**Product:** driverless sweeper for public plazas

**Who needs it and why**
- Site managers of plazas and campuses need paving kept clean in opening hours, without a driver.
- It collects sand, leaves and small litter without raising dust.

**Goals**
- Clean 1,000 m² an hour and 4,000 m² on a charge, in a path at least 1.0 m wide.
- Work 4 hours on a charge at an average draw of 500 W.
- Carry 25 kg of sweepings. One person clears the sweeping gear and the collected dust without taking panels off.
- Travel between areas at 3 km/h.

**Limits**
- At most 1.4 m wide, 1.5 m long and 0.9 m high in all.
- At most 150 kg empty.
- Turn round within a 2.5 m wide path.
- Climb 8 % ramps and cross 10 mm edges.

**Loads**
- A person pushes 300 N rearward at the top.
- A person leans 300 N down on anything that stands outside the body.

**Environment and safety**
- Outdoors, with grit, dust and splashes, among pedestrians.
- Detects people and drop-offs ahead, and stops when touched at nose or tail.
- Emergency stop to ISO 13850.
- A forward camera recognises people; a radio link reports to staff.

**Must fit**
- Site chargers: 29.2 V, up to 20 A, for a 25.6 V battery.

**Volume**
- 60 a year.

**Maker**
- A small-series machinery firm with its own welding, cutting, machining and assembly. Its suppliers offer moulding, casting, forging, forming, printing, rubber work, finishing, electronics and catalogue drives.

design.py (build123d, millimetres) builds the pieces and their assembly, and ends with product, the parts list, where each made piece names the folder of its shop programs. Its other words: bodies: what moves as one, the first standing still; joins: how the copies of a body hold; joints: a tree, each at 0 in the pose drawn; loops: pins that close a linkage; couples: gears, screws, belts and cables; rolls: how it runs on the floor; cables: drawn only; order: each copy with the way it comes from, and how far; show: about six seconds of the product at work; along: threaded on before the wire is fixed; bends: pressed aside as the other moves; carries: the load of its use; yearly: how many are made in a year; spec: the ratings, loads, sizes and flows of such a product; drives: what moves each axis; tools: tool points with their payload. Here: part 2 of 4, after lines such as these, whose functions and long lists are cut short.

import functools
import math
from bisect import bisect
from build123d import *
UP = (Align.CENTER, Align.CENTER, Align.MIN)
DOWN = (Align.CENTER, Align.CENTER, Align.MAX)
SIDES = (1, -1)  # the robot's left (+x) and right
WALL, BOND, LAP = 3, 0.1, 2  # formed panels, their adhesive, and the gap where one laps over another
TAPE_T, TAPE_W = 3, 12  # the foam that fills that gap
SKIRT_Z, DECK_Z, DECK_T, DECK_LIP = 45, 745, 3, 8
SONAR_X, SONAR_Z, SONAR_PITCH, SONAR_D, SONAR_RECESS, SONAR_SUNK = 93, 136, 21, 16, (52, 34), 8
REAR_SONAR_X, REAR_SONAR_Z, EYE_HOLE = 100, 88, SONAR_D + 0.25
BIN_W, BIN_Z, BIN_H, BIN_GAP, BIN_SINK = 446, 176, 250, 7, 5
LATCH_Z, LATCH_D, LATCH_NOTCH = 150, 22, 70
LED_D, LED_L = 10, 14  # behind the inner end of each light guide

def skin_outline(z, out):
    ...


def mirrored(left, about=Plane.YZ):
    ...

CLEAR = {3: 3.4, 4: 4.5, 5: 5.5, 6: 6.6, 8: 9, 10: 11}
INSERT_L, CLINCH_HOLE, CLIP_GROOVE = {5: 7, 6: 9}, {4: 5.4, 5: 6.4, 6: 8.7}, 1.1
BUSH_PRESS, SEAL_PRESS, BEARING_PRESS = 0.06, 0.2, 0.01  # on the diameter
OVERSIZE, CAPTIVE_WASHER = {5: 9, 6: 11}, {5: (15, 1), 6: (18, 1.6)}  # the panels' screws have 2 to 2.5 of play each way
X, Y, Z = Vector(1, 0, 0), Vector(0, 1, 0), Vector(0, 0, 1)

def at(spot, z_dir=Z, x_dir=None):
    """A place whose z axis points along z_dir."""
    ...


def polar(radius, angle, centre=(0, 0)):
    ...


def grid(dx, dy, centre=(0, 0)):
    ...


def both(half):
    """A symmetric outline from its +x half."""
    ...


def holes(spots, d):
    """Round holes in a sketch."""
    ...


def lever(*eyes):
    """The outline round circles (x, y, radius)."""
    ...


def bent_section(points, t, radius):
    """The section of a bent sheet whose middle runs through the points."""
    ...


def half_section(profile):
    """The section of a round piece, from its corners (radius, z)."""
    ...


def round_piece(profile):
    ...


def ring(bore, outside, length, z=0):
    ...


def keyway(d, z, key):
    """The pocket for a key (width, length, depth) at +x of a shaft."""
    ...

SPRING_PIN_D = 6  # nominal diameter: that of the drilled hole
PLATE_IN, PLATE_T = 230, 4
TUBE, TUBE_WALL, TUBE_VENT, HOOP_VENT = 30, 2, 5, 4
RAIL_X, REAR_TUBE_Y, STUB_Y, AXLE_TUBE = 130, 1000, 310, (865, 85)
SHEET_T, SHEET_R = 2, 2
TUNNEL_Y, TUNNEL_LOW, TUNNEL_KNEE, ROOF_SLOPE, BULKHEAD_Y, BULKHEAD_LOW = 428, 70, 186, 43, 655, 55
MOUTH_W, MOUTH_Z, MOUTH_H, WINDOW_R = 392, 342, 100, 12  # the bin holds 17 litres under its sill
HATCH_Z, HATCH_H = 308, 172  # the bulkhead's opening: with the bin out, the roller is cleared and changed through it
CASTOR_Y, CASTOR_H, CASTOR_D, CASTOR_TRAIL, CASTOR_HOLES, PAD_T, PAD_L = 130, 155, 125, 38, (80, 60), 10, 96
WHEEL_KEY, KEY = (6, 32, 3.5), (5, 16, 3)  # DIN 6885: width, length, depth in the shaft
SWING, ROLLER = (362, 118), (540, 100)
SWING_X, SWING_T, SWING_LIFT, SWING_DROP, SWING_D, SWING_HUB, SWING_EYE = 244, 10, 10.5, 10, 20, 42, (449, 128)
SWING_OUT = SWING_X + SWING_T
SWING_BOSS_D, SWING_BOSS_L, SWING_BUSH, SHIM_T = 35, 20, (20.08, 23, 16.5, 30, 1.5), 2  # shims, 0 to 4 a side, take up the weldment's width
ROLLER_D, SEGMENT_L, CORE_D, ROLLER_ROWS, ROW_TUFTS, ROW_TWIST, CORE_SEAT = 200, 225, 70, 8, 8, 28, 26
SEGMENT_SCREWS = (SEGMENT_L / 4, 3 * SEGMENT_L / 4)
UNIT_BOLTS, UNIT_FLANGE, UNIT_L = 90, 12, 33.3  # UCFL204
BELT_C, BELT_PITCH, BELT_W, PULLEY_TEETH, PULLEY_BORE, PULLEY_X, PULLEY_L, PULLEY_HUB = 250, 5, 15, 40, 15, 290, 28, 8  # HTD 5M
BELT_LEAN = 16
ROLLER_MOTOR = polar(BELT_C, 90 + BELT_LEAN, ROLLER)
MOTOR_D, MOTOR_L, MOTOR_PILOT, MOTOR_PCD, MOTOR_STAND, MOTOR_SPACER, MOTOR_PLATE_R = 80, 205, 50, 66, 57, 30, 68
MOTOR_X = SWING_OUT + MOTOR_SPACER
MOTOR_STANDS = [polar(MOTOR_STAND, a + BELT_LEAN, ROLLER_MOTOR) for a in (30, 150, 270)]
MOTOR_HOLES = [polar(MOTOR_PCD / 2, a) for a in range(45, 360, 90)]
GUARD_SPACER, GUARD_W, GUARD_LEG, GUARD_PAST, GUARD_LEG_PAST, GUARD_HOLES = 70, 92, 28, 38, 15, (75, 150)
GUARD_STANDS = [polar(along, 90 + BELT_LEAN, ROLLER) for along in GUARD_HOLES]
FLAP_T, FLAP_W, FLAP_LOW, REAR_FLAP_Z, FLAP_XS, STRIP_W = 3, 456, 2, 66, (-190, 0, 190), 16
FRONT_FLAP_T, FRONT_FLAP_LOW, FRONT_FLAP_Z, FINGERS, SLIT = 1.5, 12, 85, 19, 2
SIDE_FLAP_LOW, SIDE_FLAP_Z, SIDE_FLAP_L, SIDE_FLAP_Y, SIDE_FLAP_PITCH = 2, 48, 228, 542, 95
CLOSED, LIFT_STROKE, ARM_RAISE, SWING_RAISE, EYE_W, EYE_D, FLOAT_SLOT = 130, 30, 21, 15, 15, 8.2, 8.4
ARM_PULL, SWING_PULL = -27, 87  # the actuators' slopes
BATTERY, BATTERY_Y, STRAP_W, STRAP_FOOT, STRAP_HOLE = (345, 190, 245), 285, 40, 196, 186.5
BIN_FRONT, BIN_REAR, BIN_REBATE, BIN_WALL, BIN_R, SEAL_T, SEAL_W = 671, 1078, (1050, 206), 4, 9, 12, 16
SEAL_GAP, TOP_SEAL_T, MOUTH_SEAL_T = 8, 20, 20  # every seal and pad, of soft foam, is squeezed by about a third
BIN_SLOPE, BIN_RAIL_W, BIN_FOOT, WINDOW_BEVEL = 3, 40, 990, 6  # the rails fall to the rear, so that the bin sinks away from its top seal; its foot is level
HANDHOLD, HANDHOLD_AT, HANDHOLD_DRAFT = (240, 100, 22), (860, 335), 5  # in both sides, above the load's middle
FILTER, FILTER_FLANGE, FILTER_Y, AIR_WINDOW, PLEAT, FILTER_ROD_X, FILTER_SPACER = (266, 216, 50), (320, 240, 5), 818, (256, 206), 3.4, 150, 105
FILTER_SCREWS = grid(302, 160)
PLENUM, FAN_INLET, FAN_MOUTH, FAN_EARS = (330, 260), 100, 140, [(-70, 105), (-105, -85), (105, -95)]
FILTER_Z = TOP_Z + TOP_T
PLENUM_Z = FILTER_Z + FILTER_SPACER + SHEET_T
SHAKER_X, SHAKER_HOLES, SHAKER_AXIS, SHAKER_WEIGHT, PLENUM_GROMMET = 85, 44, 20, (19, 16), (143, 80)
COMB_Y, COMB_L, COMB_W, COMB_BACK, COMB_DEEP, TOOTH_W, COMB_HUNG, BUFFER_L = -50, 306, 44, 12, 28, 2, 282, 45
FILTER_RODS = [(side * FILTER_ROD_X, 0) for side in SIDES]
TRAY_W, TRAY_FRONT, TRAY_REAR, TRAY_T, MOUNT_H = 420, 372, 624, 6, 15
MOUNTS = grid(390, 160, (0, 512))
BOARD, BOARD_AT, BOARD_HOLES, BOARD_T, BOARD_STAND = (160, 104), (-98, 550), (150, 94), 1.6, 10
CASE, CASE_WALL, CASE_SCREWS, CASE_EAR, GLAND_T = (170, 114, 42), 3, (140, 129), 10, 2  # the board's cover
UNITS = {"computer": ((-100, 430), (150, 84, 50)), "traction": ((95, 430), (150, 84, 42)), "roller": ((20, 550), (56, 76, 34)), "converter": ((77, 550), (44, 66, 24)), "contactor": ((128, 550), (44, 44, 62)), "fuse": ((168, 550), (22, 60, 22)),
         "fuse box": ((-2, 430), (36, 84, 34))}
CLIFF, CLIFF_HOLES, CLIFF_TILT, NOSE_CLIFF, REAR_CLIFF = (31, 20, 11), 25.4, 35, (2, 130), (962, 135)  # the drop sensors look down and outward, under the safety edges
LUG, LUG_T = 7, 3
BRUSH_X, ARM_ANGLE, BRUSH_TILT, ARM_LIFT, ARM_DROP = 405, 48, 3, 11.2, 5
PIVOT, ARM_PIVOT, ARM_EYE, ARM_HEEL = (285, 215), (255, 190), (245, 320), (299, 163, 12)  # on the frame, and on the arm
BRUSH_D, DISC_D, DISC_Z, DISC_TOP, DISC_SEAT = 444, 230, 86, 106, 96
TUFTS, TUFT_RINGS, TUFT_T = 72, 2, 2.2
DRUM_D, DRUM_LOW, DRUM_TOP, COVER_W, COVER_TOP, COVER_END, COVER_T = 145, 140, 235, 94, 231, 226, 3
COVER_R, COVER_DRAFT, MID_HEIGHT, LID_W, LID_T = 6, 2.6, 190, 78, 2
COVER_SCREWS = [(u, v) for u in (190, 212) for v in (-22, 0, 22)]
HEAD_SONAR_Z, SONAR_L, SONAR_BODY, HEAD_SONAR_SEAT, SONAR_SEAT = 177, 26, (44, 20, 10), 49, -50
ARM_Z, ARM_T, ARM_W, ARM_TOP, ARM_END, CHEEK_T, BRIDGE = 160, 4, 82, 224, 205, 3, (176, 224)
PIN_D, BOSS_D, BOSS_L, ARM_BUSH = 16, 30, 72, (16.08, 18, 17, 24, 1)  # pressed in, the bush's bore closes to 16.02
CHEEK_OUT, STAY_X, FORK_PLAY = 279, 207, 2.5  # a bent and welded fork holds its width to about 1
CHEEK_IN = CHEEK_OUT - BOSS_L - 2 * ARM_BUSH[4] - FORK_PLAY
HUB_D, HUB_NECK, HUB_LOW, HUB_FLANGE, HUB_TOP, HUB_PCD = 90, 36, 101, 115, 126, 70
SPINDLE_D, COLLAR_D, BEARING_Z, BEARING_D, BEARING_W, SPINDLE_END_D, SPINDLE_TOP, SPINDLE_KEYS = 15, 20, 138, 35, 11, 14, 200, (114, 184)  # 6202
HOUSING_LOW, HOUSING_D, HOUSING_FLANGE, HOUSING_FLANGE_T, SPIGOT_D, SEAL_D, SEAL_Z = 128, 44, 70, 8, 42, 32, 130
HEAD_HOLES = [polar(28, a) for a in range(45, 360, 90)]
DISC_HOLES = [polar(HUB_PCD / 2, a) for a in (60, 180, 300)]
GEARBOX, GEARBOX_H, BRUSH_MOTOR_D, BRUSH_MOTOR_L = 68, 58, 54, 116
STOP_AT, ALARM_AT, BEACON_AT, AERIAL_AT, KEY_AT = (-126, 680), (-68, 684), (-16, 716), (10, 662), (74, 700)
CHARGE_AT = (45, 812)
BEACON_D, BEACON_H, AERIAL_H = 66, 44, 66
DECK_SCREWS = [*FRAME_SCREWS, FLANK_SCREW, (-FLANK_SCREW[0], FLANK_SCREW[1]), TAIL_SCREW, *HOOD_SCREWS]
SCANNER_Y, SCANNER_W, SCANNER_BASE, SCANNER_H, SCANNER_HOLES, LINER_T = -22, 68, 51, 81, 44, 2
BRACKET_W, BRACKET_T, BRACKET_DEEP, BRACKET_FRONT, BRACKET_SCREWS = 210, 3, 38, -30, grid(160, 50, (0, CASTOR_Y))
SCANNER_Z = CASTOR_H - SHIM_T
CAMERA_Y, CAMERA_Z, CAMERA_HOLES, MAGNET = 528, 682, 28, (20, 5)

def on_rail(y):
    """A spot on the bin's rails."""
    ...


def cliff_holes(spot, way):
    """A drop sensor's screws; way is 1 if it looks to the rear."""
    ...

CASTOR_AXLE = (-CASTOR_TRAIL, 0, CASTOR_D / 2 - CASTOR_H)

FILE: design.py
def make_castor_wheel():
    with BuildPart() as wheel:
        with Locations(at(CASTOR_AXLE, Y)):
            Cylinder(CASTOR_D / 2, 37)
            fillet(wheel.edges().filter_by(GeomType.CIRCLE), 6)
            with Locations((0, 0, 18.5), (0, 0, -18.5)):
                Cylinder(41, 22, mode=Mode.SUBTRACT)
            Cylinder(11, 43.6)
            Cylinder(5.1, 50, mode=Mode.SUBTRACT)
    return wheel.part


# ---------------------------------------------------------------- roller unit
UNIT_HOLES = [(ROLLER[0] + side * UNIT_BOLTS / 2, ROLLER[1]) for side in SIDES]
SWING_END, SWING_PIN_X = SWING_OUT + 5, SWING_X + SWING_T / 2
GRUBS = [Rot(0, 0, a) * at((15, 0, UNIT_L - 4.8), X) for a in (0, 120)]


def swing_arm(outline, screws):
    """Drawn in the robot's y and z. A spring pin locks it to the cross shaft without play."""
    with BuildPart() as arm:
        with BuildSketch():
            add(lever((*SWING, SWING_HUB / 2), (*ROLLER, 34), (*UNIT_HOLES[0], 20)))
            add(outline)
            add(holes([SWING], SWING_D + 0.2), mode=Mode.SUBTRACT)
            add(holes([ROLLER], 36), mode=Mode.SUBTRACT)
            add(holes(UNIT_HOLES, 10), mode=Mode.SUBTRACT)
            if screws:
                add(holes(screws, 6), mode=Mode.SUBTRACT)
        extrude(amount=SWING_T)
        with Locations(at((*SWING, SWING_T / 2), Y)):
            Cylinder(SPRING_PIN_D / 2, SWING_HUB + 4, mode=Mode.SUBTRACT)
    return arm.part


def make_drive_swing_arm():
    lobes = [lever((*ROLLER_MOTOR, 40), (*spot, 11)) for spot in MOTOR_STANDS]
    outline = lever((*ROLLER, 26), (*ROLLER_MOTOR, 26)) + holes([ROLLER_MOTOR], MOTOR_D + 32) + lobes - holes([ROLLER_MOTOR], MOTOR_D + 8)
    return swing_arm(outline, [*MOTOR_STANDS, *GUARD_STANDS])


def float_slot(eye, pull):
    """The pin pulls on the slot's end at the eye, and the brush can rise by the actuator's whole stroke."""
    return lever((*eye, FLOAT_SLOT / 2), (*polar(-LIFT_STROKE, pull, eye), FLOAT_SLOT / 2))


def make_lift_swing_arm():
    with BuildPart() as arm:
        add(swing_arm(lever((*SWING_EYE, 12), (*polar(-LIFT_STROKE, SWING_PULL, SWING_EYE), 16)), []))
        extrude(float_slot(SWING_EYE, SWING_PULL), amount=SWING_T, dir=Z, mode=Mode.SUBTRACT)
    return arm.part


def make_swing_shaft():
    with BuildPart() as shaft:
        Cylinder(SWING_D / 2, 2 * SWING_END)
        chamfer(shaft.edges().filter_by(GeomType.CIRCLE), 1)
        with Locations([at((0, 0, side * SWING_PIN_X), X) for side in SIDES]):
            Cylinder(SPRING_PIN_D / 2, 2 * SWING_D, mode=Mode.SUBTRACT)
    return shaft.part


IDLE_END, PULLEY_END, PULLEY_KEY_X = -SWING_OUT - 35, PULLEY_X + PULLEY_L, PULLEY_X + 11
ROLLER_SHAFT = [(9, IDLE_END), (10, IDLE_END + 1), (10, PULLEY_X - 0.5), (9.5, PULLEY_X), (PULLEY_BORE / 2, PULLEY_X), (PULLEY_BORE / 2, PULLEY_END - 1), (PULLEY_BORE / 2 - 1, PULLEY_END)]


def make_roller_shaft():
    """Bright bar h9, as bearing units with grub screws take it at this speed."""
    with BuildPart() as shaft:
        revolve(half_section([(0, IDLE_END), *ROLLER_SHAFT, (0, PULLEY_END)]), Axis.Z)
        add(keyway(PULLEY_BORE, PULLEY_KEY_X, KEY), mode=Mode.SUBTRACT)
        with Locations([at((0, 0, side * z), X) for side in SIDES for z in SEGMENT_SCREWS]):
            Cylinder(3, 30, mode=Mode.SUBTRACT)
    return shaft.part


def tuft(root, tip):
    """Between two four-cornered ends."""
    sides = [(root[k - 1], root[k], tip[k], tip[k - 1]) for k in range(4)]
    return Solid(Shell([Face(Wire.make_polygon(corners)) for corners in (root, tip, *sides)])).fix()


def make_left_roller_brush():
    """One of four half shells on the shaft, short enough to pass the bulkhead's opening. The rows form a V whose outer ends lead, and so draw the litter to the middle."""
    step = SEGMENT_L / ROW_TUFTS
    one = tuft([(CORE_D / 2 - 2, y, z) for y, z in ((-4, -6), (4, -6), (4, 6), (-4, 6))], [(ROLLER_D / 2 - 0.6, y * 7, z * (step / 2 - 0.6)) for y, z in ((-1, -1), (1, -1), (1, 1), (-1, 1))])
    stations = [(k + 0.5) / ROW_TUFTS for k in range(ROW_TUFTS)]
    with BuildPart() as roller:
        Cylinder(CORE_D / 2, SEGMENT_L, align=UP)
        split(bisect_by=Plane.YZ.offset(0.5))
        add([Rot(0, 0, (row + 0.5) * 360 / ROLLER_ROWS - 90 + (0.5 - s) * ROW_TWIST) * Pos(0, 0, s * SEGMENT_L) * one for row in range(ROLLER_ROWS // 2) for s in stations])
        Cylinder(10, SEGMENT_L, align=UP, mode=Mode.SUBTRACT)
        with Locations([at((CORE_SEAT, 0, z), X) for z in SEGMENT_SCREWS]):
            Cylinder(6, CORE_D / 2, align=UP, mode=Mode.SUBTRACT)
            Cylinder(CLEAR[6] / 2, CORE_SEAT, align=DOWN, mode=Mode.SUBTRACT)
    return roller.part


def make_right_roller_brush():
    return mirrored(make_left_roller_brush(), Plane.XY)


def make_bearing_unit():
    with BuildPart() as housing:
        extrude(lever((-UNIT_BOLTS / 2, 0, 11.5), (0, 0, 30), (UNIT_BOLTS / 2, 0, 11.5)), amount=UNIT_FLANGE)
        revolve(half_section([(0, UNIT_FLANGE), (28, UNIT_FLANGE), (27.5, 25.5), (23.5, 25.5), (23.5, 23.5), (0, 23.5)]), Axis.Z)
        Cylinder(14.15, 60, mode=Mode.SUBTRACT)
        Cylinder(25, 8.4, mode=Mode.SUBTRACT)
        with Locations((-UNIT_BOLTS / 2, 0), (UNIT_BOLTS / 2, 0)):
            Cylinder(6, 3 * UNIT_FLANGE, mode=Mode.SUBTRACT)
    return housing.part


def make_bearing_unit_ring():
    with BuildPart() as inner:
        add(ring(20, 28.2, 31, UNIT_L - 31))
        with Locations(GRUBS):
            Cylinder(3, 10, mode=Mode.SUBTRACT)
    return inner.part


def make_roller_motor():
    r = MOTOR_D / 2
    with BuildPart() as motor:
        revolve(half_section([(0, -MOTOR_L), (r - 4, -MOTOR_L), (r, 4 - MOTOR_L), (r, -74), (r - 2, -74), (r - 2, -70), (r, -70), (r, 0), (MOTOR_PILOT / 2, 0), (MOTOR_PILOT / 2, 3), (10.05, 3), (10.05, -30), (0, -30)]), Axis.Z)
        extrude(holes(MOTOR_HOLES, 6), amount=-15, mode=Mode.SUBTRACT)
        with Locations((0, 0, -MOTOR_L)):
            Cylinder(9, 12, align=DOWN)  # M17 socket
    return motor.part


def make_roller_motor_shaft():
    shoulder, end = PULLEY_X - MOTOR_X, PULLEY_END - MOTOR_X
    with BuildPart() as shaft:
        revolve(half_section([(0, -29.9), (10, -29.9), (10, shoulder), (PULLEY_BORE / 2, shoulder), (PULLEY_BORE / 2, end - 1), (PULLEY_BORE / 2 - 1, end), (0, end)]), Axis.Z)
        add(keyway(PULLEY_BORE, PULLEY_KEY_X - MOTOR_X, KEY), mode=Mode.SUBTRACT)
    return shaft.part


def make_motor_plate():
    """Its slots set the belt's tension."""
    with BuildPart() as plate:
        with BuildSketch():
            with Locations(ROLLER_MOTOR):
                Circle(MOTOR_PLATE_R + 3)
                Circle(MOTOR_PILOT / 2 + 0.15, mode=Mode.SUBTRACT)
                add(holes(MOTOR_HOLES, CLEAR[6]), mode=Mode.SUBTRACT)
            with Locations(MOTOR_STANDS):
                SlotCenterToCenter(6, CLEAR[6], rotation=90 + BELT_LEAN, mode=Mode.SUBTRACT)
        extrude(amount=PLATE_T)
    return plate.part


PITCH_R = PULLEY_TEETH * BELT_PITCH / (2 * math.pi)


def make_pulley():
    tips = PITCH_R - 0.57
    with BuildPart() as pulley:
        with BuildSketch(Plane.XY.offset(PULLEY_HUB)):
            Circle(tips)
            with PolarLocations(tips, PULLEY_TEETH):
                Polygon((0.3, 1.85), (-1.5, 1.4), (-2.2, 0.7), (-2.2, -0.7), (-1.5, -1.4), (0.3, -1.85), align=None, mode=Mode.SUBTRACT)
        extrude(amount=PULLEY_L - PULLEY_HUB)
        with Locations((0, 0, PULLEY_HUB), (0, 0, PULLEY_L - 1.5)):
            Cylinder(35, 1.5, align=UP)
        Cylinder(20, PULLEY_HUB, align=UP)
        with BuildSketch():
            Circle(PULLEY_BORE / 2 + 0.01)
            Rectangle(PULLEY_BORE / 2 + 2.3, KEY[0], align=(Align.MIN, Align.CENTER))
        extrude(amount=PULLEY_L, mode=Mode.SUBTRACT)
        with Locations(at((0, 0, PULLEY_HUB / 2), Y)):
            Cylinder(2.5, 25, align=UP, mode=Mode.SUBTRACT)
    return pulley.part


def make_belt():
    half = BELT_C + math.pi * PITCH_R

    def spot(s, out):
        way, s = (1, s % half) if s % (2 * half) < half else (-1, s % half)
        x, y = (s - BELT_C / 2, PITCH_R + out) if s < BELT_C else polar(PITCH_R + out, 90 - math.degrees((s - BELT_C) / PITCH_R), (BELT_C / 2, 0))
        return (way * x, way * y, -BELT_W / 2)

    phase = PITCH_R * math.radians(BELT_LEAN)
    tooth = [(-1.7, -0.54), (-1.2, -2), (-0.6, -2.5), (0.6, -2.5), (1.2, -2), (1.7, -0.54)]
    with BuildPart() as belt:
        with BuildSketch(Plane.XY.offset(-BELT_W / 2)):
            SlotCenterToCenter(BELT_C, 2 * (PITCH_R + 1.2))
        extrude(amount=BELT_W)
        extrude(Face(Wire.make_polygon([spot(k * BELT_PITCH + phase + s, out) for k in range(round(2 * half / BELT_PITCH)) for s, out in tooth])), amount=BELT_W, dir=Z, mode=Mode.SUBTRACT)
    return belt.part


def make_belt_guard():
    """Its lower end is folded shut against grit and fingers. Its upper end follows the pulley, clear of the flank that leans in over it."""
    half, t, low = GUARD_W / 2, SHEET_T, -GUARD_PAST
    foot = low - SHEET_R - t / 2
    with BuildPart() as guard:
        extrude(Plane.XZ.offset(-low) * bent_section([(-half, -GUARD_LEG), (-half, t / 2), (half, t / 2), (half, -GUARD_LEG)], t, SHEET_R), amount=GUARD_PAST + BELT_C + GUARD_LEG_PAST, dir=Y)
        extrude(holes([(0, BELT_C)], 2 * GUARD_PAST), amount=t)
        extrude(Plane.YZ * bent_section([(foot, -GUARD_LEG), (foot, t / 2), (low + t, t / 2)], t, SHEET_R), amount=half - t / 2 - SHEET_R, both=True)
        extrude(holes([(0, along) for along in GUARD_HOLES], CLEAR[6]), amount=t, mode=Mode.SUBTRACT)
    return guard.part


def strip(length, below, above, xs, t):
    """A flap or its clamping strip, about its row of screws."""
    with BuildPart() as piece:
        with BuildSketch():
            with Locations((0, -below)):
                RectangleRounded(length, below + above, 2, align=(Align.CENTER, Align.MIN))
            add(holes([(x, 0) for x in xs], CLEAR[4]), mode=Mode.SUBTRACT)
        extrude(amount=t)
    return piece.part


def make_front_flap():
    """Small litter passes under it, and leaves and cans push its thin fingers aside."""
    below = FRONT_FLAP_Z - FRONT_FLAP_LOW
    with BuildPart() as flap:
        add(strip(FLAP_W, below, STRIP_W / 2, FLAP_XS, FRONT_FLAP_T))
        with BuildSketch():
            with Locations((0, -below)):
                with GridLocations(FLAP_W / FINGERS, 0, FINGERS - 1, 1):
                    SlotOverall(2 * (TUNNEL_LOW - FRONT_FLAP_LOW), SLIT, rotation=90)
        extrude(amount=FRONT_FLAP_T, mode=Mode.SUBTRACT)
    return flap.part


def make_cross_flap():
    return strip(FLAP_W, REAR_FLAP_Z - FLAP_LOW, STRIP_W / 2, FLAP_XS, FLAP_T)


def make_cross_strip():
    return strip(FLAP_W, STRIP_W / 2, STRIP_W / 2, FLAP_XS, SHEET_T)


def make_side_flap():
    return strip(SIDE_FLAP_L, SIDE_FLAP_Z - SIDE_FLAP_LOW, STRIP_W / 2, (-SIDE_FLAP_PITCH, 0, SIDE_FLAP_PITCH), FLAP_T)


def make_side_strip():
    return strip(SIDE_FLAP_L, STRIP_W / 2, STRIP_W / 2, (-SIDE_FLAP_PITCH, 0, SIDE_FLAP_PITCH), SHEET_T)


def make_actuator():
    """The rear eye lies at the origin, with its pin along y; the motor lies beside the tube, at -x."""
    with BuildPart() as actuator:
        with BuildSketch(Plane.XY.offset(14)):
            with Locations((-16, 0)):
                SlotCenterToCenter(32, 36)
        extrude(amount=26)
        fillet(actuator.edges().filter_by(Axis.Z, reverse=True), 2)
        Box(20, EYE_W, 15, align=UP)
        with Locations(at((0, 0, 0), Y)):
            Cylinder(10, EYE_W)
            Cylinder(EYE_D / 2, EYE_W, mode=Mode.SUBTRACT)
        with Locations((0, 0, 40)):
            Cylinder(14, CLOSED - 58, align=UP)
            with Locations((-32, 0)):
                Cylinder(15, 52, align=UP)
        with Locations((-34, 0, 14)):
            Cylinder(5, 8, align=DOWN)  # cable gland
        with Locations((0, 0, 42)):
            Cylinder(9.1, CLOSED, align=UP, mode=Mode.SUBTRACT)
    return actuator.part


def make_actuator_rod():
    """Its eye lies at the origin."""
    with BuildPart() as rod:
        with Locations((0, 0, 10)):
            Cylinder(9, CLOSED - 33, align=DOWN)
        chamfer(rod.edges().group_by(Axis.Z)[-1], 2)
        with Locations([at((0, side * EYE_W / 2, 0), side * Y) for side in SIDES]):
            Box(24, 24, 5, align=UP, mode=Mode.SUBTRACT)
        with Locations(at((0, 0, 0), Y)):
            Cylinder(EYE_D / 2, 2 * EYE_W, mode=Mode.SUBTRACT)
    return rod.part


# ---------------------------------------------------------------- brush arms
def beside_arm(along, off):
    """A spot of the left arm: along it from the brush, and off its middle toward the outer wall."""
    return polar(off, 90 - ARM_ANGLE, polar(along, 180 - ARM_ANGLE))


def knee(off, x):
    """Where a line beside the arm's middle reaches the robot's x."""
    return beside_arm((BRUSH_X - x + off * math.sin(math.radians(ARM_ANGLE))) / math.cos(math.radians(ARM_ANGLE)), off)


def make_arm_floor():
    """Turned over for the right arm"""
    half, outer, inner = ARM_W / 2, CHEEK_OUT + CHEEK_T, CHEEK_IN - CHEEK_T
    with BuildPart() as floor:
        with BuildSketch():
            Polygon(beside_arm(0, half), knee(half, outer), (outer - BRUSH_X, ARM_END), (inner - BRUSH_X, ARM_END), knee(-half, inner), beside_arm(0, -half), align=None)
            Circle(half)
            Circle(SPIGOT_D / 2 + 0.15, mode=Mode.SUBTRACT)
            add(holes(HEAD_HOLES, CLEAR[5]), rotation=-ARM_ANGLE, mode=Mode.SUBTRACT)
        extrude(amount=ARM_T / 2, both=True)
    return floor.part


def arm_wall(way, x):
    """A side wall that bends to run square to the pivot. The actuator's pin spans the slots of both walls, and the inner wall's heel stops the arm on the floor plate"""
    off, low, pull = way * (ARM_W - CHEEK_T) / 2, ARM_Z + ARM_T, ARM_PULL - BRUSH_TILT
    bend, reach, head = knee(off, x), ARM_PIVOT[1] - low, polar(-LIFT_STROKE, pull, ARM_EYE)
    with BuildPart() as wall:
        extrude(bent_section([beside_arm(0, off), bend, (bend[0], ARM_PIVOT[0] + 3 * reach)], CHEEK_T, CHEEK_T), amount=ARM_EYE[1] + 2 * reach, dir=Z)
        with BuildSketch(Plane.YZ):
            Polygon((-ARM_W, low), (ARM_PIVOT[0], low), (ARM_PIVOT[0], ARM_PIVOT[1] + reach), (ARM_PIVOT[0] - reach, ARM_TOP), (-ARM_W, ARM_TOP), align=None)
            add(lever((*ARM_PIVOT, reach), (*ARM_EYE, 13), (*head, 13), (*ARM_PIVOT, reach)))
            if way < 0:
                add(lever((*ARM_PIVOT, reach), ARM_HEEL))
            add(holes([ARM_PIVOT], PIN_D + 0.2), mode=Mode.SUBTRACT)
            add(float_slot(ARM_EYE, pull), mode=Mode.SUBTRACT)
        extrude(amount=BRUSH_X, both=True, mode=Mode.INTERSECT)
    return wall.part


def make_left_outer_wall():
    return arm_wall(1, CHEEK_OUT + CHEEK_T / 2)


def make_left_inner_wall():
    return arm_wall(-1, CHEEK_IN - CHEEK_T / 2)


def make_right_outer_wall():
    return mirrored(make_left_outer_wall())


def make_right_inner_wall():
    return mirrored(make_left_inner_wall())


def make_arm_bridge():
    """Ties the walls together and takes the cover's screws"""
    with BuildPart() as bridge:
        with BuildSketch():
            with Locations((sum(BRIDGE) / 2, 0)):
                RectangleRounded(BRIDGE[1] - BRIDGE[0], ARM_W - CHEEK_T, 2)
            add(holes(COVER_SCREWS, 4), mode=Mode.SUBTRACT)
        extrude(amount=ARM_T)
    return bridge.part


PIN_GRIP, PIN_GROOVE = CHEEK_OUT - CHEEK_IN + 2 * CHEEK_T + SHIM_T + 0.1, 15.2
PIVOT_PIN = [(PIN_D / 2 - 1, -PIN_GRIP - 5), (PIN_D / 2 - 0.02, -PIN_GRIP - 4), (PIN_D / 2 - 0.02, 0), (11, 0), (11, 3), (10, 4)]  # f7


def make_pivot_pin():
    with BuildPart() as pin:
        revolve(half_section([(0, PIVOT_PIN[0][1]), *PIVOT_PIN, (0, PIVOT_PIN[-1][1])]), Axis.Z)
        add(ring(PIN_GROOVE, PIN_D + 2, CLIP_GROOVE, -PIN_GRIP - CLIP_GROOVE), mode=Mode.SUBTRACT)
    return pin.part


def cover_body(inset, end=COVER_END):
    """The drum and its arm, running on below the cover's rim."""
    low, lean = DRUM_LOW - 20, math.tan(math.radians(COVER_DRAFT))
    side = lambda half, top: [(half - inset + lean * (MID_HEIGHT - z), z) for z in (low, top - inset)]
    with BuildPart(mode=Mode.PRIVATE) as body:
        with BuildSketch(Plane.XZ) as drum:
            Polygon((0, low), *side(DRUM_D / 2, DRUM_TOP), (0, DRUM_TOP - inset), align=None)
            fillet(drum.vertices().group_by(Axis.Y)[-1].sort_by(Axis.X)[-1], COVER_R - inset)
        revolve(axis=Axis.Z)
        with BuildSketch(Plane.YZ) as arm:
            Polygon(*both(side(COVER_W / 2, COVER_TOP)), align=None)
            fillet(arm.vertices().group_by(Axis.Y)[-1], COVER_R - inset)
        extrude(amount=end)
    return body.part


COVER_EYES = [at((-DRUM_D / 2, side * SONAR_PITCH / 2, HEAD_SONAR_Z), X) for side in SIDES]


def make_arm_cover():
    with BuildPart() as cover:
        add(cover_body(0))
        add(cover_body(COVER_T), mode=Mode.SUBTRACT)
        split(bisect_by=Plane.XY.offset(DRUM_LOW))
        with Locations(COVER_EYES):
            Cylinder(EYE_HOLE / 2, 30, mode=Mode.SUBTRACT)
        extrude(Pos(0, 0, COVER_TOP) * holes(COVER_SCREWS, CLEAR[4]), amount=-COVER_T, mode=Mode.SUBTRACT)
    return cover.part


def make_arm_lid():
    """Lies on the cover from the drum to the arm's root, and spreads the grip of its screws."""
    with BuildPart() as lid:
        with BuildSketch() as outline:
            Rectangle(COVER_END, LID_W, align=(Align.MIN, Align.CENTER))
            Circle(DRUM_D / 2, mode=Mode.SUBTRACT)
            fillet(outline.vertices(), 3)
            add(holes(COVER_SCREWS, CLEAR[4]), mode=Mode.SUBTRACT)
        extrude(amount=LID_T)
    return lid.part


def make_sonar():
    """A sealed pair of transducers, looking along +z."""
    with BuildPart() as sonar:
        Box(*SONAR_BODY, align=DOWN)
        extrude(holes([(side * SONAR_PITCH / 2, 0) for side in SIDES], SONAR_D), amount=SONAR_L)
        chamfer(sonar.edges().group_by(Axis.Z)[-1], 1)
    return sonar.part


HOUSING_TOP, SPINDLE_LOW, SPINDLE_GROOVE = ARM_Z + ARM_T - 0.2, HUB_LOW + 1, 14.3
HOUSING = [(HOUSING_D / 2 - 1, HOUSING_LOW), (HOUSING_D / 2, HOUSING_LOW + 1), (HOUSING_D / 2, ARM_Z - HOUSING_FLANGE_T), (HOUSING_FLANGE / 2, ARM_Z - HOUSING_FLANGE_T), (HOUSING_FLANGE / 2, ARM_Z),
           (SPIGOT_D / 2, ARM_Z), (SPIGOT_D / 2, HOUSING_TOP - 0.5), (SPIGOT_D / 2 - 0.5, HOUSING_TOP)]
HOUSING_BORE = [(BEARING_D / 2 + 0.5, HOUSING_TOP), (BEARING_D / 2, HOUSING_TOP - 0.5), (BEARING_D / 2, BEARING_Z), (SEAL_D / 2 + 0.3, BEARING_Z), (SEAL_D / 2, BEARING_Z - 0.6), (SEAL_D / 2, SEAL_Z), (11, SEAL_Z), (11, HOUSING_LOW)]
SPINDLE = [(SPINDLE_D / 2 - 0.8, SPINDLE_LOW), (SPINDLE_D / 2 - 0.01, SPINDLE_LOW + 0.8), (SPINDLE_D / 2 - 0.01, HUB_TOP), (COLLAR_D / 2, HUB_TOP), (COLLAR_D / 2, BEARING_Z - 1.5), (COLLAR_D / 2 - 0.6, BEARING_Z),
           ((SPINDLE_D + BEARING_PRESS) / 2, BEARING_Z), ((SPINDLE_D + BEARING_PRESS) / 2, ARM_Z + 3), (SPINDLE_END_D / 2 - 0.01, ARM_Z + 4), (SPINDLE_END_D / 2 - 0.01, SPINDLE_TOP - 0.8), (SPINDLE_END_D / 2 - 0.8, SPINDLE_TOP)]
HUB = [(HUB_NECK / 2 - 1, HUB_LOW), (HUB_NECK / 2, HUB_LOW + 1), (HUB_NECK / 2, DISC_TOP), (HUB_D / 2, DISC_TOP), (HUB_D / 2, HUB_FLANGE - 1), (HUB_D / 2 - 1, HUB_FLANGE), (HUB_NECK / 2, HUB_FLANGE), (HUB_NECK / 2, HUB_TOP - 1), (HUB_NECK / 2 - 1, HUB_TOP)]
HUB_BORE = [(SPINDLE_D / 2 + 0.6, HUB_TOP), (SPINDLE_D / 2, HUB_TOP - 0.6), (SPINDLE_D / 2, HUB_LOW)]
HUB_KEYWAY, SPINDLE_THREAD = SPINDLE_D / 2 + 2.3, 18


def make_spindle_housing():
    with BuildPart() as housing:
        revolve(half_section(HOUSING + HOUSING_BORE), Axis.Z)
        extrude(Pos(0, 0, ARM_Z) * holes(HEAD_HOLES, CLEAR[5]), amount=-HOUSING_FLANGE_T, mode=Mode.SUBTRACT)
    return housing.part


def make_spindle():
    with BuildPart() as spindle:
        revolve(half_section([(0, SPINDLE_LOW + SPINDLE_THREAD), (3, SPINDLE_LOW + SPINDLE_THREAD), (3, SPINDLE_LOW), *SPINDLE, (0, SPINDLE_TOP)]), Axis.Z)
        add(ring(SPINDLE_GROOVE, SPINDLE_D + 2, CLIP_GROOVE, ARM_Z), mode=Mode.SUBTRACT)
        add([keyway(d, z, KEY) for d, z in zip((SPINDLE_D, SPINDLE_END_D), SPINDLE_KEYS)], mode=Mode.SUBTRACT)
    return spindle.part


def make_brush_hub():
    with BuildPart() as hub:
        revolve(half_section(HUB + HUB_BORE), Axis.Z)
        with BuildSketch():
            add(holes(DISC_HOLES, 6))
            Rectangle(HUB_KEYWAY, KEY[0], align=(Align.MIN, Align.CENTER))
        extrude(amount=HUB_TOP, mode=Mode.SUBTRACT)
    return hub.part


def make_shaft_seal():
    r, out = COLLAR_D / 2, (SEAL_D + SEAL_PRESS) / 2
    return round_piece([(r + 1.5, 0), (out - 0.4, 0), (out, 0.7), (out, 7), (out - 1.5, 7), (out - 1.5, 2), (r + 2.4, 2), (r + 2.4, 6.5), (r + 1.5, 6.5), (r, 5), (r + 1.4, 2)])


def make_brush_motor():
    """A bevel gearbox with a hollow output, and its motor along +x"""
    with BuildPart() as motor:
        with BuildSketch():
            RectangleRounded(GEARBOX, GEARBOX, 14)
        extrude(amount=GEARBOX_H)
        Cylinder(BEARING_D / 2 - 0.03, ARM_T - 0.3, align=DOWN)  # its pilot shuts the bearings in, with a little end play
        with Locations(at((GEARBOX / 2 - 1, 0, GEARBOX_H / 2), X)):
            Cylinder(BRUSH_MOTOR_D / 2, BRUSH_MOTOR_L, align=UP)
            Cylinder(6, BRUSH_MOTOR_L + 10, align=UP)  # M12 socket
        Cylinder(12, 2 * ARM_T, mode=Mode.SUBTRACT)
        with Locations((0, 0, 1.9)):
            Cylinder(13.05, GEARBOX_H - ARM_T - 1.9, align=UP, mode=Mode.SUBTRACT)
        extrude(holes(HEAD_HOLES, 5), amount=12, mode=Mode.SUBTRACT)
    return motor.part


def make_brush_motor_sleeve():
    with BuildPart() as sleeve:
        with BuildSketch(Plane.XY.offset(2)):
            Circle(13)
            Circle(SPINDLE_END_D / 2, mode=Mode.SUBTRACT)
            Rectangle(SPINDLE_END_D / 2 + 2.3, KEY[0], align=(Align.MIN, Align.CENTER), mode=Mode.SUBTRACT)
        extrude(amount=GEARBOX_H - ARM_T - 2.1)
    return sleeve.part


def make_brush_disc():
    r = DISC_D / 2
    with BuildPart() as disc:
        with BuildSketch(Plane.XZ) as section:
            Polygon((HUB_NECK / 2 + 0.15, DISC_SEAT), (58, DISC_SEAT), (62, DISC_Z), (r, DISC_Z), (r, DISC_TOP - 4), (HUB_D / 2 + 10, DISC_TOP), (HUB_NECK / 2 + 0.15, DISC_TOP), align=None)
            fillet(section.vertices().group_by(Axis.X)[-1], 6)
        revolve(axis=Axis.Z)
        extrude(holes(DISC_HOLES, CLEAR[6]), amount=DISC_TOP, mode=Mode.SUBTRACT)
    return disc.part


def make_bristles():
    """Staggered rings of flat tufts."""
    end = lambda outer, z: [(*polar(r, way * 0.42 * 360 / TUFTS), z) for r, way in ((outer - TUFT_T, -1), (outer, -1), (outer, 1), (outer - TUFT_T, 1))]
    root, tip, top = DISC_D / 2 - 7, BRUSH_D / 2, DISC_Z - 1.2
    rows = [tuft(end(root - 6 * row, top), end(tip - 12 * row, 0)) for row in range(TUFT_RINGS)]
    with BuildPart() as bristles:
        add(ring(2 * root - 12 * TUFT_RINGS, 2 * root + 2, DISC_Z - top, top))
        add([Rot(0, 0, (k + row / 2) * 360 / TUFTS) * one for row, one in enumerate(rows) for k in range(TUFTS)])
    return bristles.part

# ---------------------------------------------------------------- bin, filter and fan
def bin_body(inset):
    top, (length, height, depth) = BIN_Z + BIN_H, HANDHOLD
    grip = [(BIN_REAR, top - 118), (1008, top - 98), (1008, top - 34), (1036, top - 34), (1036, top - 62), (1064, top - 62), (1058, top)]
    bead = lambda y: [on_rail(y - 30), (y, on_rail(y)[1] + 10), on_rail(y + 30)]
    with BuildPart() as body:
        with BuildSketch(Plane.YZ) as side:
            Polygon(on_rail(BIN_FRONT), *bead(740), *bead(870), on_rail(BIN_FOOT), (BIN_REBATE[0], on_rail(BIN_FOOT)[1]), BIN_REBATE, (BIN_REAR, BIN_REBATE[1]), *grip, (1025, top), (995, top - 10), (965, top), (BIN_FRONT, top), align=None)
            fillet(side.vertices(), BIN_R + 2)
            if inset:
                offset(amount=-inset)
        extrude(amount=BIN_W / 2 - inset, both=True)
        ends = body.faces().sort_by(Axis.X)
        fillet(ends[0].edges() + ends[-1].edges(), BIN_R - inset)
        for way in SIDES:
            grow = inset * math.tan(math.radians(45 - HANDHOLD_DRAFT / 2))
            with BuildSketch(Plane((way * (BIN_W / 2 - inset), *HANDHOLD_AT), Y, -way * X)):
                RectangleRounded(length + 2 * grow, height + 2 * grow, 30 + grow)
            extrude(amount=depth, taper=HANDHOLD_DRAFT, mode=Mode.SUBTRACT)
            level = lambda x: body.faces().filter_by(Plane.YZ).filter_by(lambda f: abs(way * f.center().X - x + inset) < 0.01)[0]
            fillet(level(BIN_W / 2 - depth).edges(), 6 + inset)
            fillet(level(BIN_W / 2).inner_wires()[0].edges(), BIN_R - inset)
    return body.part


def make_bin():
    with BuildPart() as tub:
        add(bin_body(0))
        add(bin_body(BIN_WALL), mode=Mode.SUBTRACT)
        with BuildSketch(Plane((0, BIN_FRONT, MOUTH_Z), X, -Y)):
            RectangleRounded(MOUTH_W, MOUTH_H, WINDOW_R)
        with BuildSketch(Plane((0, FILTER_Y, BIN_Z + BIN_H))):
            RectangleRounded(*AIR_WINDOW, WINDOW_R)
        extrude(amount=-2 * BIN_WALL, mode=Mode.SUBTRACT)
        with BuildSketch(Plane((0, FILTER_Y, BIN_Z + BIN_H), X, -Z)):  # the bevel lets the window slide under the seal
            RectangleRounded(*[size + 2 * WINDOW_BEVEL for size in AIR_WINDOW], WINDOW_R + WINDOW_BEVEL)
        extrude(amount=BIN_WALL, taper=60, mode=Mode.SUBTRACT)
    return tub.part


def gasket(w, h, r, wide, t):
    with BuildPart() as seal:
        with BuildSketch():
            RectangleRounded(w + 2 * wide, h + 2 * wide, r + wide)
            RectangleRounded(w, h, r, mode=Mode.SUBTRACT)
        extrude(amount=t)
    return seal.part


def make_mouth_seal():
    return gasket(MOUTH_W, HATCH_H, WINDOW_R, SEAL_W, MOUTH_SEAL_T)


def make_top_seal():
    return gasket(FILTER_FLANGE[0] + 16, FILTER_FLANGE[1] + 8, WINDOW_R, SEAL_W, TOP_SEAL_T)


def make_plenum_seal():
    return gasket(PLENUM[0] - 14, PLENUM[1] - 14, 2, 10, SEAL_T)


VALLEYS, MEDIA_T, PLEAT_SUNK, PLEAT_DEEP = 75, 0.5, 1, 42


def make_filter():
    """A pleated panel that is pushed up into the plenum from the bin's bay. Its flange seals under z = 0, and counts in its height."""
    w, d, h = FILTER
    low, top, half = -FILTER_FLANGE[2], h - FILTER_FLANGE[2], (PLEAT - MEDIA_T) / 2
    crest = top - PLEAT_SUNK
    with BuildPart() as panel:
        with BuildSketch():
            RectangleRounded(w, d, 6)
        extrude(amount=top)
        with BuildSketch():
            RectangleRounded(*FILTER_FLANGE[:2], 10)
            add(holes(FILTER_SCREWS, CLEAR[5] + 1), mode=Mode.SUBTRACT)
        extrude(amount=low)
        with Locations((0, 0, crest)):
            Box(*AIR_WINDOW, PLEAT_SUNK, align=UP, mode=Mode.SUBTRACT)
        with BuildSketch(Plane.XZ):
            for mouth, fold, count in ((crest, crest - PLEAT_DEEP, VALLEYS), (low, low + PLEAT_DEEP, VALLEYS - 1)):
                with GridLocations(PLEAT, 0, count, 1):
                    Polygon((-half, mouth), (half, mouth), (0, fold), align=None)
        extrude(amount=AIR_WINDOW[1] / 2, both=True, mode=Mode.SUBTRACT)
    return panel.part


COMB_HOLES, SHAKER_SCREWS = [(side * COMB_HUNG / 2, 0) for side in SIDES], [(SHAKER_X + side * SHAKER_HOLES / 2, 0) for side in SIDES]


def make_shaker_comb():
    """Hangs on two soft buffers and carries the shaker; a tooth stands in every second valley and beats the pleats on both its sides. Its top face lies on z = 0."""
    t, half = SHEET_T, (COMB_W - SHEET_T) / 2
    with BuildPart() as comb:
        extrude(Plane.YZ * bent_section([(-half, -COMB_DEEP), (-half, -t / 2), (half, -t / 2), (half, -COMB_DEEP)], t, SHEET_R), amount=COMB_L / 2, both=True)
        with BuildSketch(Plane.XZ):
            Rectangle(COMB_L, COMB_BACK, align=(Align.CENTER, Align.MAX))
            with GridLocations(2 * PLEAT, 0, VALLEYS // 2, 1):
                SlotOverall(2 * COMB_DEEP - 1, TOOTH_W, rotation=90)
        extrude(amount=COMB_W, both=True, mode=Mode.INTERSECT)
        extrude(holes(COMB_HOLES, CLEAR[6]) + holes(SHAKER_SCREWS, CLINCH_HOLE[4]), amount=t, dir=-Z, mode=Mode.SUBTRACT)
    return comb.part


def make_comb_buffer():
    """With an M6 hole in each end."""
    return round_piece([(0, 8), (3, 8), (3, 0), (10, 0), (10, BUFFER_L), (3, BUFFER_L), (3, BUFFER_L - 8), (0, BUFFER_L - 8)])


def make_shaker():
    with BuildPart() as shaker:
        with BuildSketch():
            RectangleRounded(30, SHAKER_HOLES + 12, 3)
            add(holes([(0, side * SHAKER_HOLES / 2) for side in SIDES], CLEAR[4]), mode=Mode.SUBTRACT)
        extrude(amount=LUG_T)
        Box(30, 16, 8, align=UP)
        with Locations(at((0, 0, SHAKER_AXIS), X)):
            Cylinder(15, 52)
            Cylinder(2.05, 40, align=DOWN, mode=Mode.SUBTRACT)
    return shaker.part


def make_shaker_weight():
    """610 g mm, which give 60 N: the comb swings 1.5 sideways, and about 4 up and down on its buffers."""
    r, length = SHAKER_WEIGHT
    with BuildPart() as weight:
        with BuildSketch(Plane((-28, 0, SHAKER_AXIS), Y, -X)):
            Circle(r)
            Rectangle(2 * r, r, align=(Align.CENTER, Align.MIN), mode=Mode.INTERSECT)
            Circle(5)
        extrude(amount=length)
        with Locations(at((-0.1, 0, SHAKER_AXIS), X)):
            Cylinder(2, 30, align=DOWN)
    return weight.part


def make_plenum():
    """A folded box over the filter, with its top face on z = 0; its corners are sealed with mastic."""
    t, r, deep = SHEET_T, SHEET_R, PLENUM_Z - FILTER_Z - SEAL_GAP
    with BuildPart() as box:
        for plane, (across, along) in ((Plane.XZ, PLENUM), (Plane.YZ, PLENUM[::-1])):
            half = (across - t) / 2
            extrude(plane * bent_section([(-half, -deep), (-half, -t / 2), (half, -t / 2), (half, -deep)], t, r), amount=along / 2 - t - r, both=True)
            with BuildSketch(plane):
                with Locations([(side * half, -deep) for side in SIDES]):
                    Rectangle(t, deep - 2 * t - r, align=(Align.CENTER, Align.MIN))
            extrude(amount=along / 2 - t - 0.3, both=True)
        with BuildSketch():
            Circle(FAN_INLET / 2)
            add(holes(FAN_EARS, CLINCH_HOLE[5]))
            add(holes([*FILTER_RODS, *[(x, COMB_Y) for x, _ in COMB_HOLES]], CLEAR[6]))
            add(holes([PLENUM_GROMMET], 12))
        extrude(amount=-t, mode=Mode.SUBTRACT)
    return box.part


def scroll(inset):
    spiral = [polar(92 + 33 * k / 10 - inset, 60 + 30 * k) for k in range(11)]
    mouth = FAN_MOUTH + inset
    with BuildSketch(mode=Mode.PRIVATE) as outline:
        with BuildLine():
            Spline(*spiral)
            Polyline(spiral[-1], (spiral[-1][0], mouth), (spiral[0][0] + 2 * inset, mouth), spiral[0])
        make_face()
    return outline.sketch


def make_blower():
    with BuildPart() as blower:
        extrude(scroll(0), amount=62, dir=Z)
        for x, y in FAN_EARS:
            extrude(lever((0.6 * x, 0.6 * y, 18), (x, y, 9)) - holes([(x, y)], CLEAR[5]), amount=LUG_T, dir=Z)
        extrude(Pos(0, 0, LUG_T) * scroll(3), amount=56, dir=Z, mode=Mode.SUBTRACT)
        Cylinder(FAN_INLET / 2, LUG_T, align=UP, mode=Mode.SUBTRACT)
        with Locations((86, FAN_MOUTH - 1, 31)):
            with GridLocations(12, 0, 5, 1):
                Box(2, 2, 60)  # finger guard
        revolve(half_section([(0, 62), (50, 62), (50, 66), (40, 66), (40, 116), (36, 120), (0, 120)]), Axis.Z)
        with Locations(at((0, 0, 105), -Y)):
            Cylinder(6, 50, align=UP)  # M12 socket
        Cylinder(5.05, 100, align=UP, mode=Mode.SUBTRACT)
    return blower.part


def make_impeller():
    with BuildPart() as impeller:
        revolve(half_section([(0, 44), (12, 44), (12, 53), (82, 53), (82, 56), (5, 56), (5, 99.9), (0, 99.9)]), Axis.Z)
        add(ring(FAN_INLET, 164, 2, 6))
        with BuildSketch(Plane.XY.offset(8)):
            with PolarLocations(64, 9):
                Rectangle(42, 2, rotation=-45)
        extrude(amount=45)
    return impeller.part


CAM_T, CAM_SQUARE, CAM_L, LATCH_L, LATCH_BRACKET = 4, 8, 45, 18, (112, 40)
CAM_Z = -LATCH_L - 0.1
LATCH_Y = BIN_REBATE[0] + 0.1 + CAM_T - CAM_Z


def make_latch_bracket():
    """Welded to the rear cross tube, it takes the push of the bin's seal. The latch's face lies on z = 0."""
    (width, height), t, deep = LATCH_BRACKET, PLATE_T, LATCH_Y - REAR_TUBE_Y - TUBE / 2
    with BuildPart() as bracket:
        extrude(Plane.XZ * bent_section(both([(width / 2, -deep), (width / 2, -t / 2)]), t, t), amount=height / 2, both=True)
        Cylinder(LATCH_D / 2 + 0.15, t, align=DOWN, mode=Mode.SUBTRACT)
    return bracket.part


def make_latch():
    return round_piece([(6.05, -LATCH_L), (LATCH_D / 2, -LATCH_L), (LATCH_D / 2, 0), (14, 0), (13, 4), (6.05, 4)])


def make_latch_handle():
    with BuildPart() as handle:
        revolve(half_section([(0, CAM_Z), (6, CAM_Z), (6, 4.1), (10, 4.1), (10, 9), (0, 9)]), Axis.Z)
        with BuildSketch(Plane.XY.offset(9)):
            SlotOverall(34, 6, rotation=90)
        extrude(amount=12)
        with Locations((0, 0, CAM_Z)):
            Box(CAM_SQUARE, CAM_SQUARE, CAM_T - 0.5, align=DOWN)
            Cylinder(3, 22, mode=Mode.SUBTRACT)
    return handle.part


def make_latch_cam():
    with BuildPart() as cam:
        with BuildSketch(Plane.XY.offset(CAM_Z)):
            add(lever((0, 0, 10), (0, CAM_L - 8, 8)))
            Rectangle(CAM_SQUARE + 0.1, CAM_SQUARE + 0.1, mode=Mode.SUBTRACT)
        extrude(amount=-CAM_T)
    return cam.part


def make_panel_nut(d):
    with BuildPart() as nut:
        with BuildSketch():
            RegularPolygon(d / 2 + 2.5, 6, major_radius=False)
            Circle(d / 2, mode=Mode.SUBTRACT)
        extrude(amount=-5)
    return nut.part


# ---------------------------------------------------------------- electrics
POST_X, POST_Y = 120, 58


def make_battery():
    with BuildPart() as battery:
        with BuildSketch():
            RectangleRounded(*BATTERY[:2], 8)
        extrude(amount=BATTERY[2])
        chamfer(battery.edges().group_by(Axis.Z)[-1], 4)
        with Locations([(side * POST_X, POST_Y, BATTERY[2]) for side in SIDES]):
            Cylinder(10, 12, align=UP)  # M8 terminals under their boots
        with Locations((0, POST_Y, BATTERY[2])):
            Cylinder(9, 12, align=UP)  # charging socket
    return battery.part


def make_battery_strap():
    t, leg, top = SHEET_T, BATTERY[0] / 2 + 2, BATTERY[2] + SEAL_GAP + SHEET_T / 2
    with BuildPart() as strap:
        extrude(Plane.XZ * bent_section(both([(STRAP_FOOT, t / 2), (leg, t / 2), (leg, top)]), t, SHEET_R), amount=STRAP_W / 2, both=True)
        extrude(holes([(side * STRAP_HOLE, 0) for side in SIDES], CLEAR[6]), amount=t, mode=Mode.SUBTRACT)
    return strap.part


def make_battery_pad():
    with BuildPart() as pad:
        with BuildSketch():
            RectangleRounded(BATTERY[0] - 30, STRAP_W, 4)
        extrude(amount=-SEAL_T)
    return pad.part


def unit_holes(name):
    (x, y), (_, depth, _) = UNITS[name]
    return [(x, y + side * (depth / 2 + LUG)) for side in SIDES]


def make_tray():
    """Thick enough to be tapped, and to spread the drivers' heat. Its top face lies on z = 0."""
    with BuildPart() as tray:
        with BuildSketch():
            with Locations((0, TRAY_FRONT)):
                RectangleRounded(TRAY_W, TRAY_REAR - TRAY_FRONT, 10, align=(Align.CENTER, Align.MIN))
        extrude(amount=-TRAY_T)
        with BuildSketch():
            add(holes(MOUNTS, CLEAR[6]))
            add(holes([*[spot for name in UNITS for spot in unit_holes(name)], *grid(*CASE_SCREWS, BOARD_AT)], 4))
            add(holes(grid(*BOARD_HOLES, BOARD_AT), 3))
        extrude(amount=-TRAY_T, mode=Mode.SUBTRACT)
    return tray.part


def make_mount():
    """A rubber isolator with an M6 stud below and an M6 hole above."""
    return round_piece([(0, -10), (3, -10), (3, 0), (10, 0), (10, MOUNT_H), (3, MOUNT_H), (3, MOUNT_H - 8), (0, MOUNT_H - 8)])


def make_unit(name, fins=0):
    """A cased unit with two lugs, and its sockets on top."""
    w, d, h = UNITS[name][1]
    with BuildPart() as unit:
        with BuildSketch():
            RectangleRounded(min(w, 40) - 2, d + 4 * LUG, 4)
            add(holes([(0, side * (d / 2 + LUG)) for side in SIDES], CLEAR[4]), mode=Mode.SUBTRACT)
        extrude(amount=LUG_T)
        with BuildSketch():
            RectangleRounded(w, d, 5)
        extrude(amount=h)
        if fins:
            with Locations((0, -d / 4, h)):
                with GridLocations((w - 12) / fins, 0, fins, 1):
                    Box(4, d / 2, 16, mode=Mode.SUBTRACT)
        for x, y, size in SOCKETS[name]:
            with Locations((x, y, h)):
                Cylinder(size / 2, SOCKET_H, align=UP)
    return unit.part


SOCKET_H = 8
SOCKETS = {  # x, y, diameter
    "computer": [(x, 22, 14) for x in (-60, -36, -12, 12, 36, 60)],
    "traction": [(18 * k - 63, 22, 16) for k in range(8)],  # CAN in, two motors, minus out, plus, minus, enable, CAN and enable out
    "roller": [(x, y, 14) for y in (24, 0, -24) for x in (-14, 14)],  # roller motor, blower, minus out, minus, CAN and enable, plus
    "converter": [(-10, 18, 12), (10, 18, 12)],
    "contactor": [(-11, -8, 14), (11, -8, 14), (0, 12, 10)],
    "fuse": [(0, -18, 14), (0, 18, 14), (0, 0, 9)],
    "fuse box": [(0, y, 14) for y in (9, -27, -9, 27)],  # in, traction driver, roller driver, board
}
PLUGS = {  # on the control board: x, y, and the diameter of the lead
    **{name: (20 * k - 60, 43, 5 if "brush" in name else 4) for k, name in enumerate(("right arm lift", "right brush", "roller lift", "shaker", "left arm lift", "left brush", "motors"))},
    **{name: (17 * k - 60, -45, 3) for k, name in enumerate(("right head sensor", "right nose sensor", "left nose sensor", "left head sensor", "computer", "bin switch", "converter"))},
    **{name: (17 * k - 56, -35, 3) for k, name in enumerate(("right rear sensor", "right nose drop", "left nose drop", "right rear drop", "left rear drop", "left rear sensor", "tail edge"))},
    **{name: (-73, 13 * k - 26, 2 if "lamp" in name else 3) for k, name in enumerate(("right lamp", "left lamp", "beacon", "alarm", "nose edge"))},
    **{name: (73, 14 * k - 28, 3) for k, name in enumerate(("coil", "key", "stop", "enable", "control"))},
}
XT60_PITCH = 7.2
BUZZER_AT, SOUND_PORT, MEMBRANE_D, MEMBRANE_T = (26, -3), 12, 19, 0.3  # the membrane lets sound and air through, but no water
GLANDS = [(x + dx, y, d) for name, (x, y, d) in PLUGS.items() for dx in ((-XT60_PITCH / 2, XT60_PITCH / 2) if name == "motors" else (0,))]


def make_board():
    with BuildPart() as board:
        with BuildSketch():
            Rectangle(*BOARD)
            add(holes(grid(*BOARD_HOLES), 3.2), mode=Mode.SUBTRACT)
        extrude(amount=BOARD_T)
    return board.part


def make_board_cover():
    """With the tray, its gasket and the gland sheet it shuts the board in against dust and spray. Its ears stand on the tray, and set the gasket's squeeze."""
    (w, d, h), ears = CASE, grid(*CASE_SCREWS)
    with BuildPart() as cover:
        with BuildSketch(Plane.XY.offset(LAP)):
            RectangleRounded(w, d, 5)
        extrude(amount=h - LAP)
        with Locations([(x, y - math.copysign(3, y), TAPE_T + 0.5) for x, y in ears]):
            Box(CASE_EAR, 6 + CASE_EAR / 2, CASE_EAR - TAPE_T - 0.5, align=UP)
        extrude(holes(ears, CASE_EAR + 2) - holes(ears, CLEAR[4]), amount=CASE_EAR, dir=Z)
        with BuildSketch():
            RectangleRounded(w - 2 * CASE_WALL, d - 2 * CASE_WALL, 2)
        extrude(amount=h - CASE_WALL, mode=Mode.SUBTRACT)
        with BuildSketch():
            add(holes(ears, CLEAR[4]))
            add(holes([BUZZER_AT], SOUND_PORT))
            for x, y, lead in GLANDS:
                add(holes([(x, y)], lead + 2))
        extrude(amount=h, mode=Mode.SUBTRACT)
    return cover.part


def make_cover_gasket():
    return gasket(CASE[0] - 2 * CASE_WALL - 2, CASE[1] - 2 * CASE_WALL - 2, 1, CASE_WALL + 2, TAPE_T)


def make_gland_sheet():
    """Each lead is pushed through its own tight hole before its plug is crimped on."""
    with BuildPart() as sheet:
        with BuildSketch():
            RectangleRounded(*CASE[:2], 5)
            add(holes([BUZZER_AT], MEMBRANE_D + 2), mode=Mode.SUBTRACT)
            for x, y, lead in GLANDS:
                add(holes([(x, y)], lead - 0.2), mode=Mode.SUBTRACT)
        extrude(amount=GLAND_T)
    return sheet.part


def make_drop_sensor():
    """Looks along -y; its screws lie on the x axis."""
    length, height, t = CLIFF
    with BuildPart() as sensor:
        with BuildSketch():
            with Locations((0, 3)):
                RectangleRounded(length, height, 1.5, align=(Align.CENTER, Align.MAX))
            add(holes([(side * CLIFF_HOLES / 2, 0) for side in SIDES], 3.2), mode=Mode.SUBTRACT)
        extrude(amount=t / 2, both=True)
        with Locations([at((x, 3 - height, 0), -Y) for x in (-4, 4)]):
            Cylinder(3.5, 0.5, align=UP)  # lenses
    return sensor.part


def make_scanner_bracket():
    """Holds the scanner and the front drop sensors to the castor's pad, where shims level it. Its top face lies on z = 0."""
    t, half, rear = BRACKET_T, (BRACKET_W - BRACKET_T) / 2, CASTOR_Y + PAD_L / 2 - 8
    with BuildPart() as bracket:
        extrude(Plane.XZ.offset(-BRACKET_FRONT) * bent_section(both([(half, -BRACKET_DEEP), (half, -t / 2)]), t, t), amount=rear - BRACKET_FRONT, dir=Y)
        with BuildSketch():
            with Locations((0, SCANNER_Y)):
                RectangleRounded(SCANNER_W, SCANNER_W, 7)
        extrude(amount=-t)
        with BuildSketch():
            with Locations((0, rear)):
                RectangleRounded(116, 2 * (PAD_L - 6), 12)
            add(holes(BRACKET_SCREWS, CLEAR[6]))
            add(holes([(side * SCANNER_HOLES / 2, SCANNER_Y) for side in SIDES], CLEAR[4]))
        extrude(amount=-t, mode=Mode.SUBTRACT)
        extrude(Plane.YZ * holes([(y, z - SCANNER_Z) for y, z in cliff_holes(NOSE_CLIFF, -1)], 3), amount=BRACKET_W, both=True, mode=Mode.SUBTRACT)
    return bracket.part


def make_bin_switch():
    return round_piece([(0, -PLATE_T), (6, -PLATE_T), (6, 0), (9, 0), (9, 4), (6, 4), (6, 40), (0, 40)])


def make_led():
    return round_piece([(0, -LED_L), (LED_D / 2, -LED_L), (LED_D / 2, -0.5), (LED_D / 2 - 0.5, 0), (0, 0)])


def make_scanner():
    with BuildPart() as scanner:
        with BuildSketch():
            RectangleRounded(SCANNER_W, SCANNER_W, 7)
        extrude(amount=SCANNER_BASE)
        chamfer(scanner.edges().group_by(Axis.Z)[-1], 2)
        revolve(half_section([(0, SCANNER_BASE), (27, SCANNER_BASE), (30, SCANNER_H - 7), (31, SCANNER_H - 7), (31, SCANNER_H - 2), (28, SCANNER_H), (0, SCANNER_H)]), Axis.Z)
        with Locations(at((0, 0, SCANNER_BASE / 2), Y)):
            Cylinder(6, SCANNER_W / 2 + 12, align=UP)  # M12 socket
        extrude(holes([(side * SCANNER_HOLES / 2, 0) for side in SIDES], 4), amount=9, mode=Mode.SUBTRACT)
    return scanner.part


def make_camera():
    with BuildPart() as camera:
        with BuildSketch():
            RectangleRounded(40, 36, 4)
        extrude(amount=24)
        revolve(half_section([(0, 24), (8, 24), (8, 36), (10, 36), (10, 42), (7, 42), (0, 40)]), Axis.Z)
        extrude(holes([(side * CAMERA_HOLES / 2, 0) for side in SIDES], 4), amount=8, mode=Mode.SUBTRACT)
    return camera.part


def make_button_body(d):
    """Collar, threaded barrel and contact block of a panel button."""
    with BuildPart() as body:
        revolve(half_section([(0, -46), (d / 2 - 1, -46), (d / 2 - 1, -16), (d / 2, -16), (d / 2, 0), (14.7, 0), (14.7, 7), (13.5, 8), (0, 8)]), Axis.Z)
    return body.part


def make_mushroom():
    with BuildPart() as head:
        with Locations((0, 0, 14)):
            Cylinder(17, 15, align=UP)
        fillet(head.edges().group_by(Axis.Z)[-1], 6)
        with Locations((0, 0, 8)):
            Cylinder(11, 6, align=UP)
    return head.part


def make_key_switch():
    with BuildPart() as switch:
        add(make_button_body(22))
        with Locations((0, 0, 8)):
            Box(1.6, 9, 6, mode=Mode.SUBTRACT)
    return switch.part


def make_beacon():
    r = BEACON_D / 2
    with BuildPart() as dome:
        with BuildSketch(Plane.XZ):
            with BuildLine():
                Polyline((0, BEACON_H), (0, -22), (11, -22), (11, 0), (r, 0), (r, BEACON_H - r))
                RadiusArc((r, BEACON_H - r), (0, BEACON_H), -r)
            make_face()
        revolve(axis=Axis.Z)
    return dome.part


def make_aerial():
    return round_piece([(0, -16), (6, -16), (6, 0), (9, 0), (9, 5), (3, 10), (3, AERIAL_H - 20), (10, AERIAL_H - 20), (10, AERIAL_H - 2), (8, AERIAL_H), (0, AERIAL_H)])


def make_charge_socket():
    return round_piece([(0, -26), (11, -26), (11, 0), (15, 0), (15, 3), (13, 3), (13, 12), (12, 13), (0, 13)])


# ---------------------------------------------------------------- the deck, and what is bonded inside the panels
def deck_outline(out):
    return Face(Pos(0, 0, -DECK_Z) * skin_outline(DECK_Z, out))


def make_deck_seal():
    """Closes the gap between the deck and the panels' upper edges"""
    with BuildPart() as seal:
        extrude(deck_outline(DECK_LIP - 1), amount=TAPE_T, dir=Z)
        extrude(deck_outline(-WALL), amount=TAPE_T, dir=Z, mode=Mode.SUBTRACT)
    return seal.part


def make_deck():
    with BuildPart() as deck:
        extrude(deck_outline(DECK_LIP), amount=DECK_T, dir=Z)
        with BuildSketch():
            add(holes([STOP_AT, ALARM_AT, BEACON_AT, KEY_AT, CHARGE_AT], 22.3))  # 22 mm panel holes
            add(holes([AERIAL_AT], 12.3))
            add(holes(DECK_SCREWS, OVERSIZE[5]))
        extrude(amount=DECK_T, mode=Mode.SUBTRACT)
    return deck.part
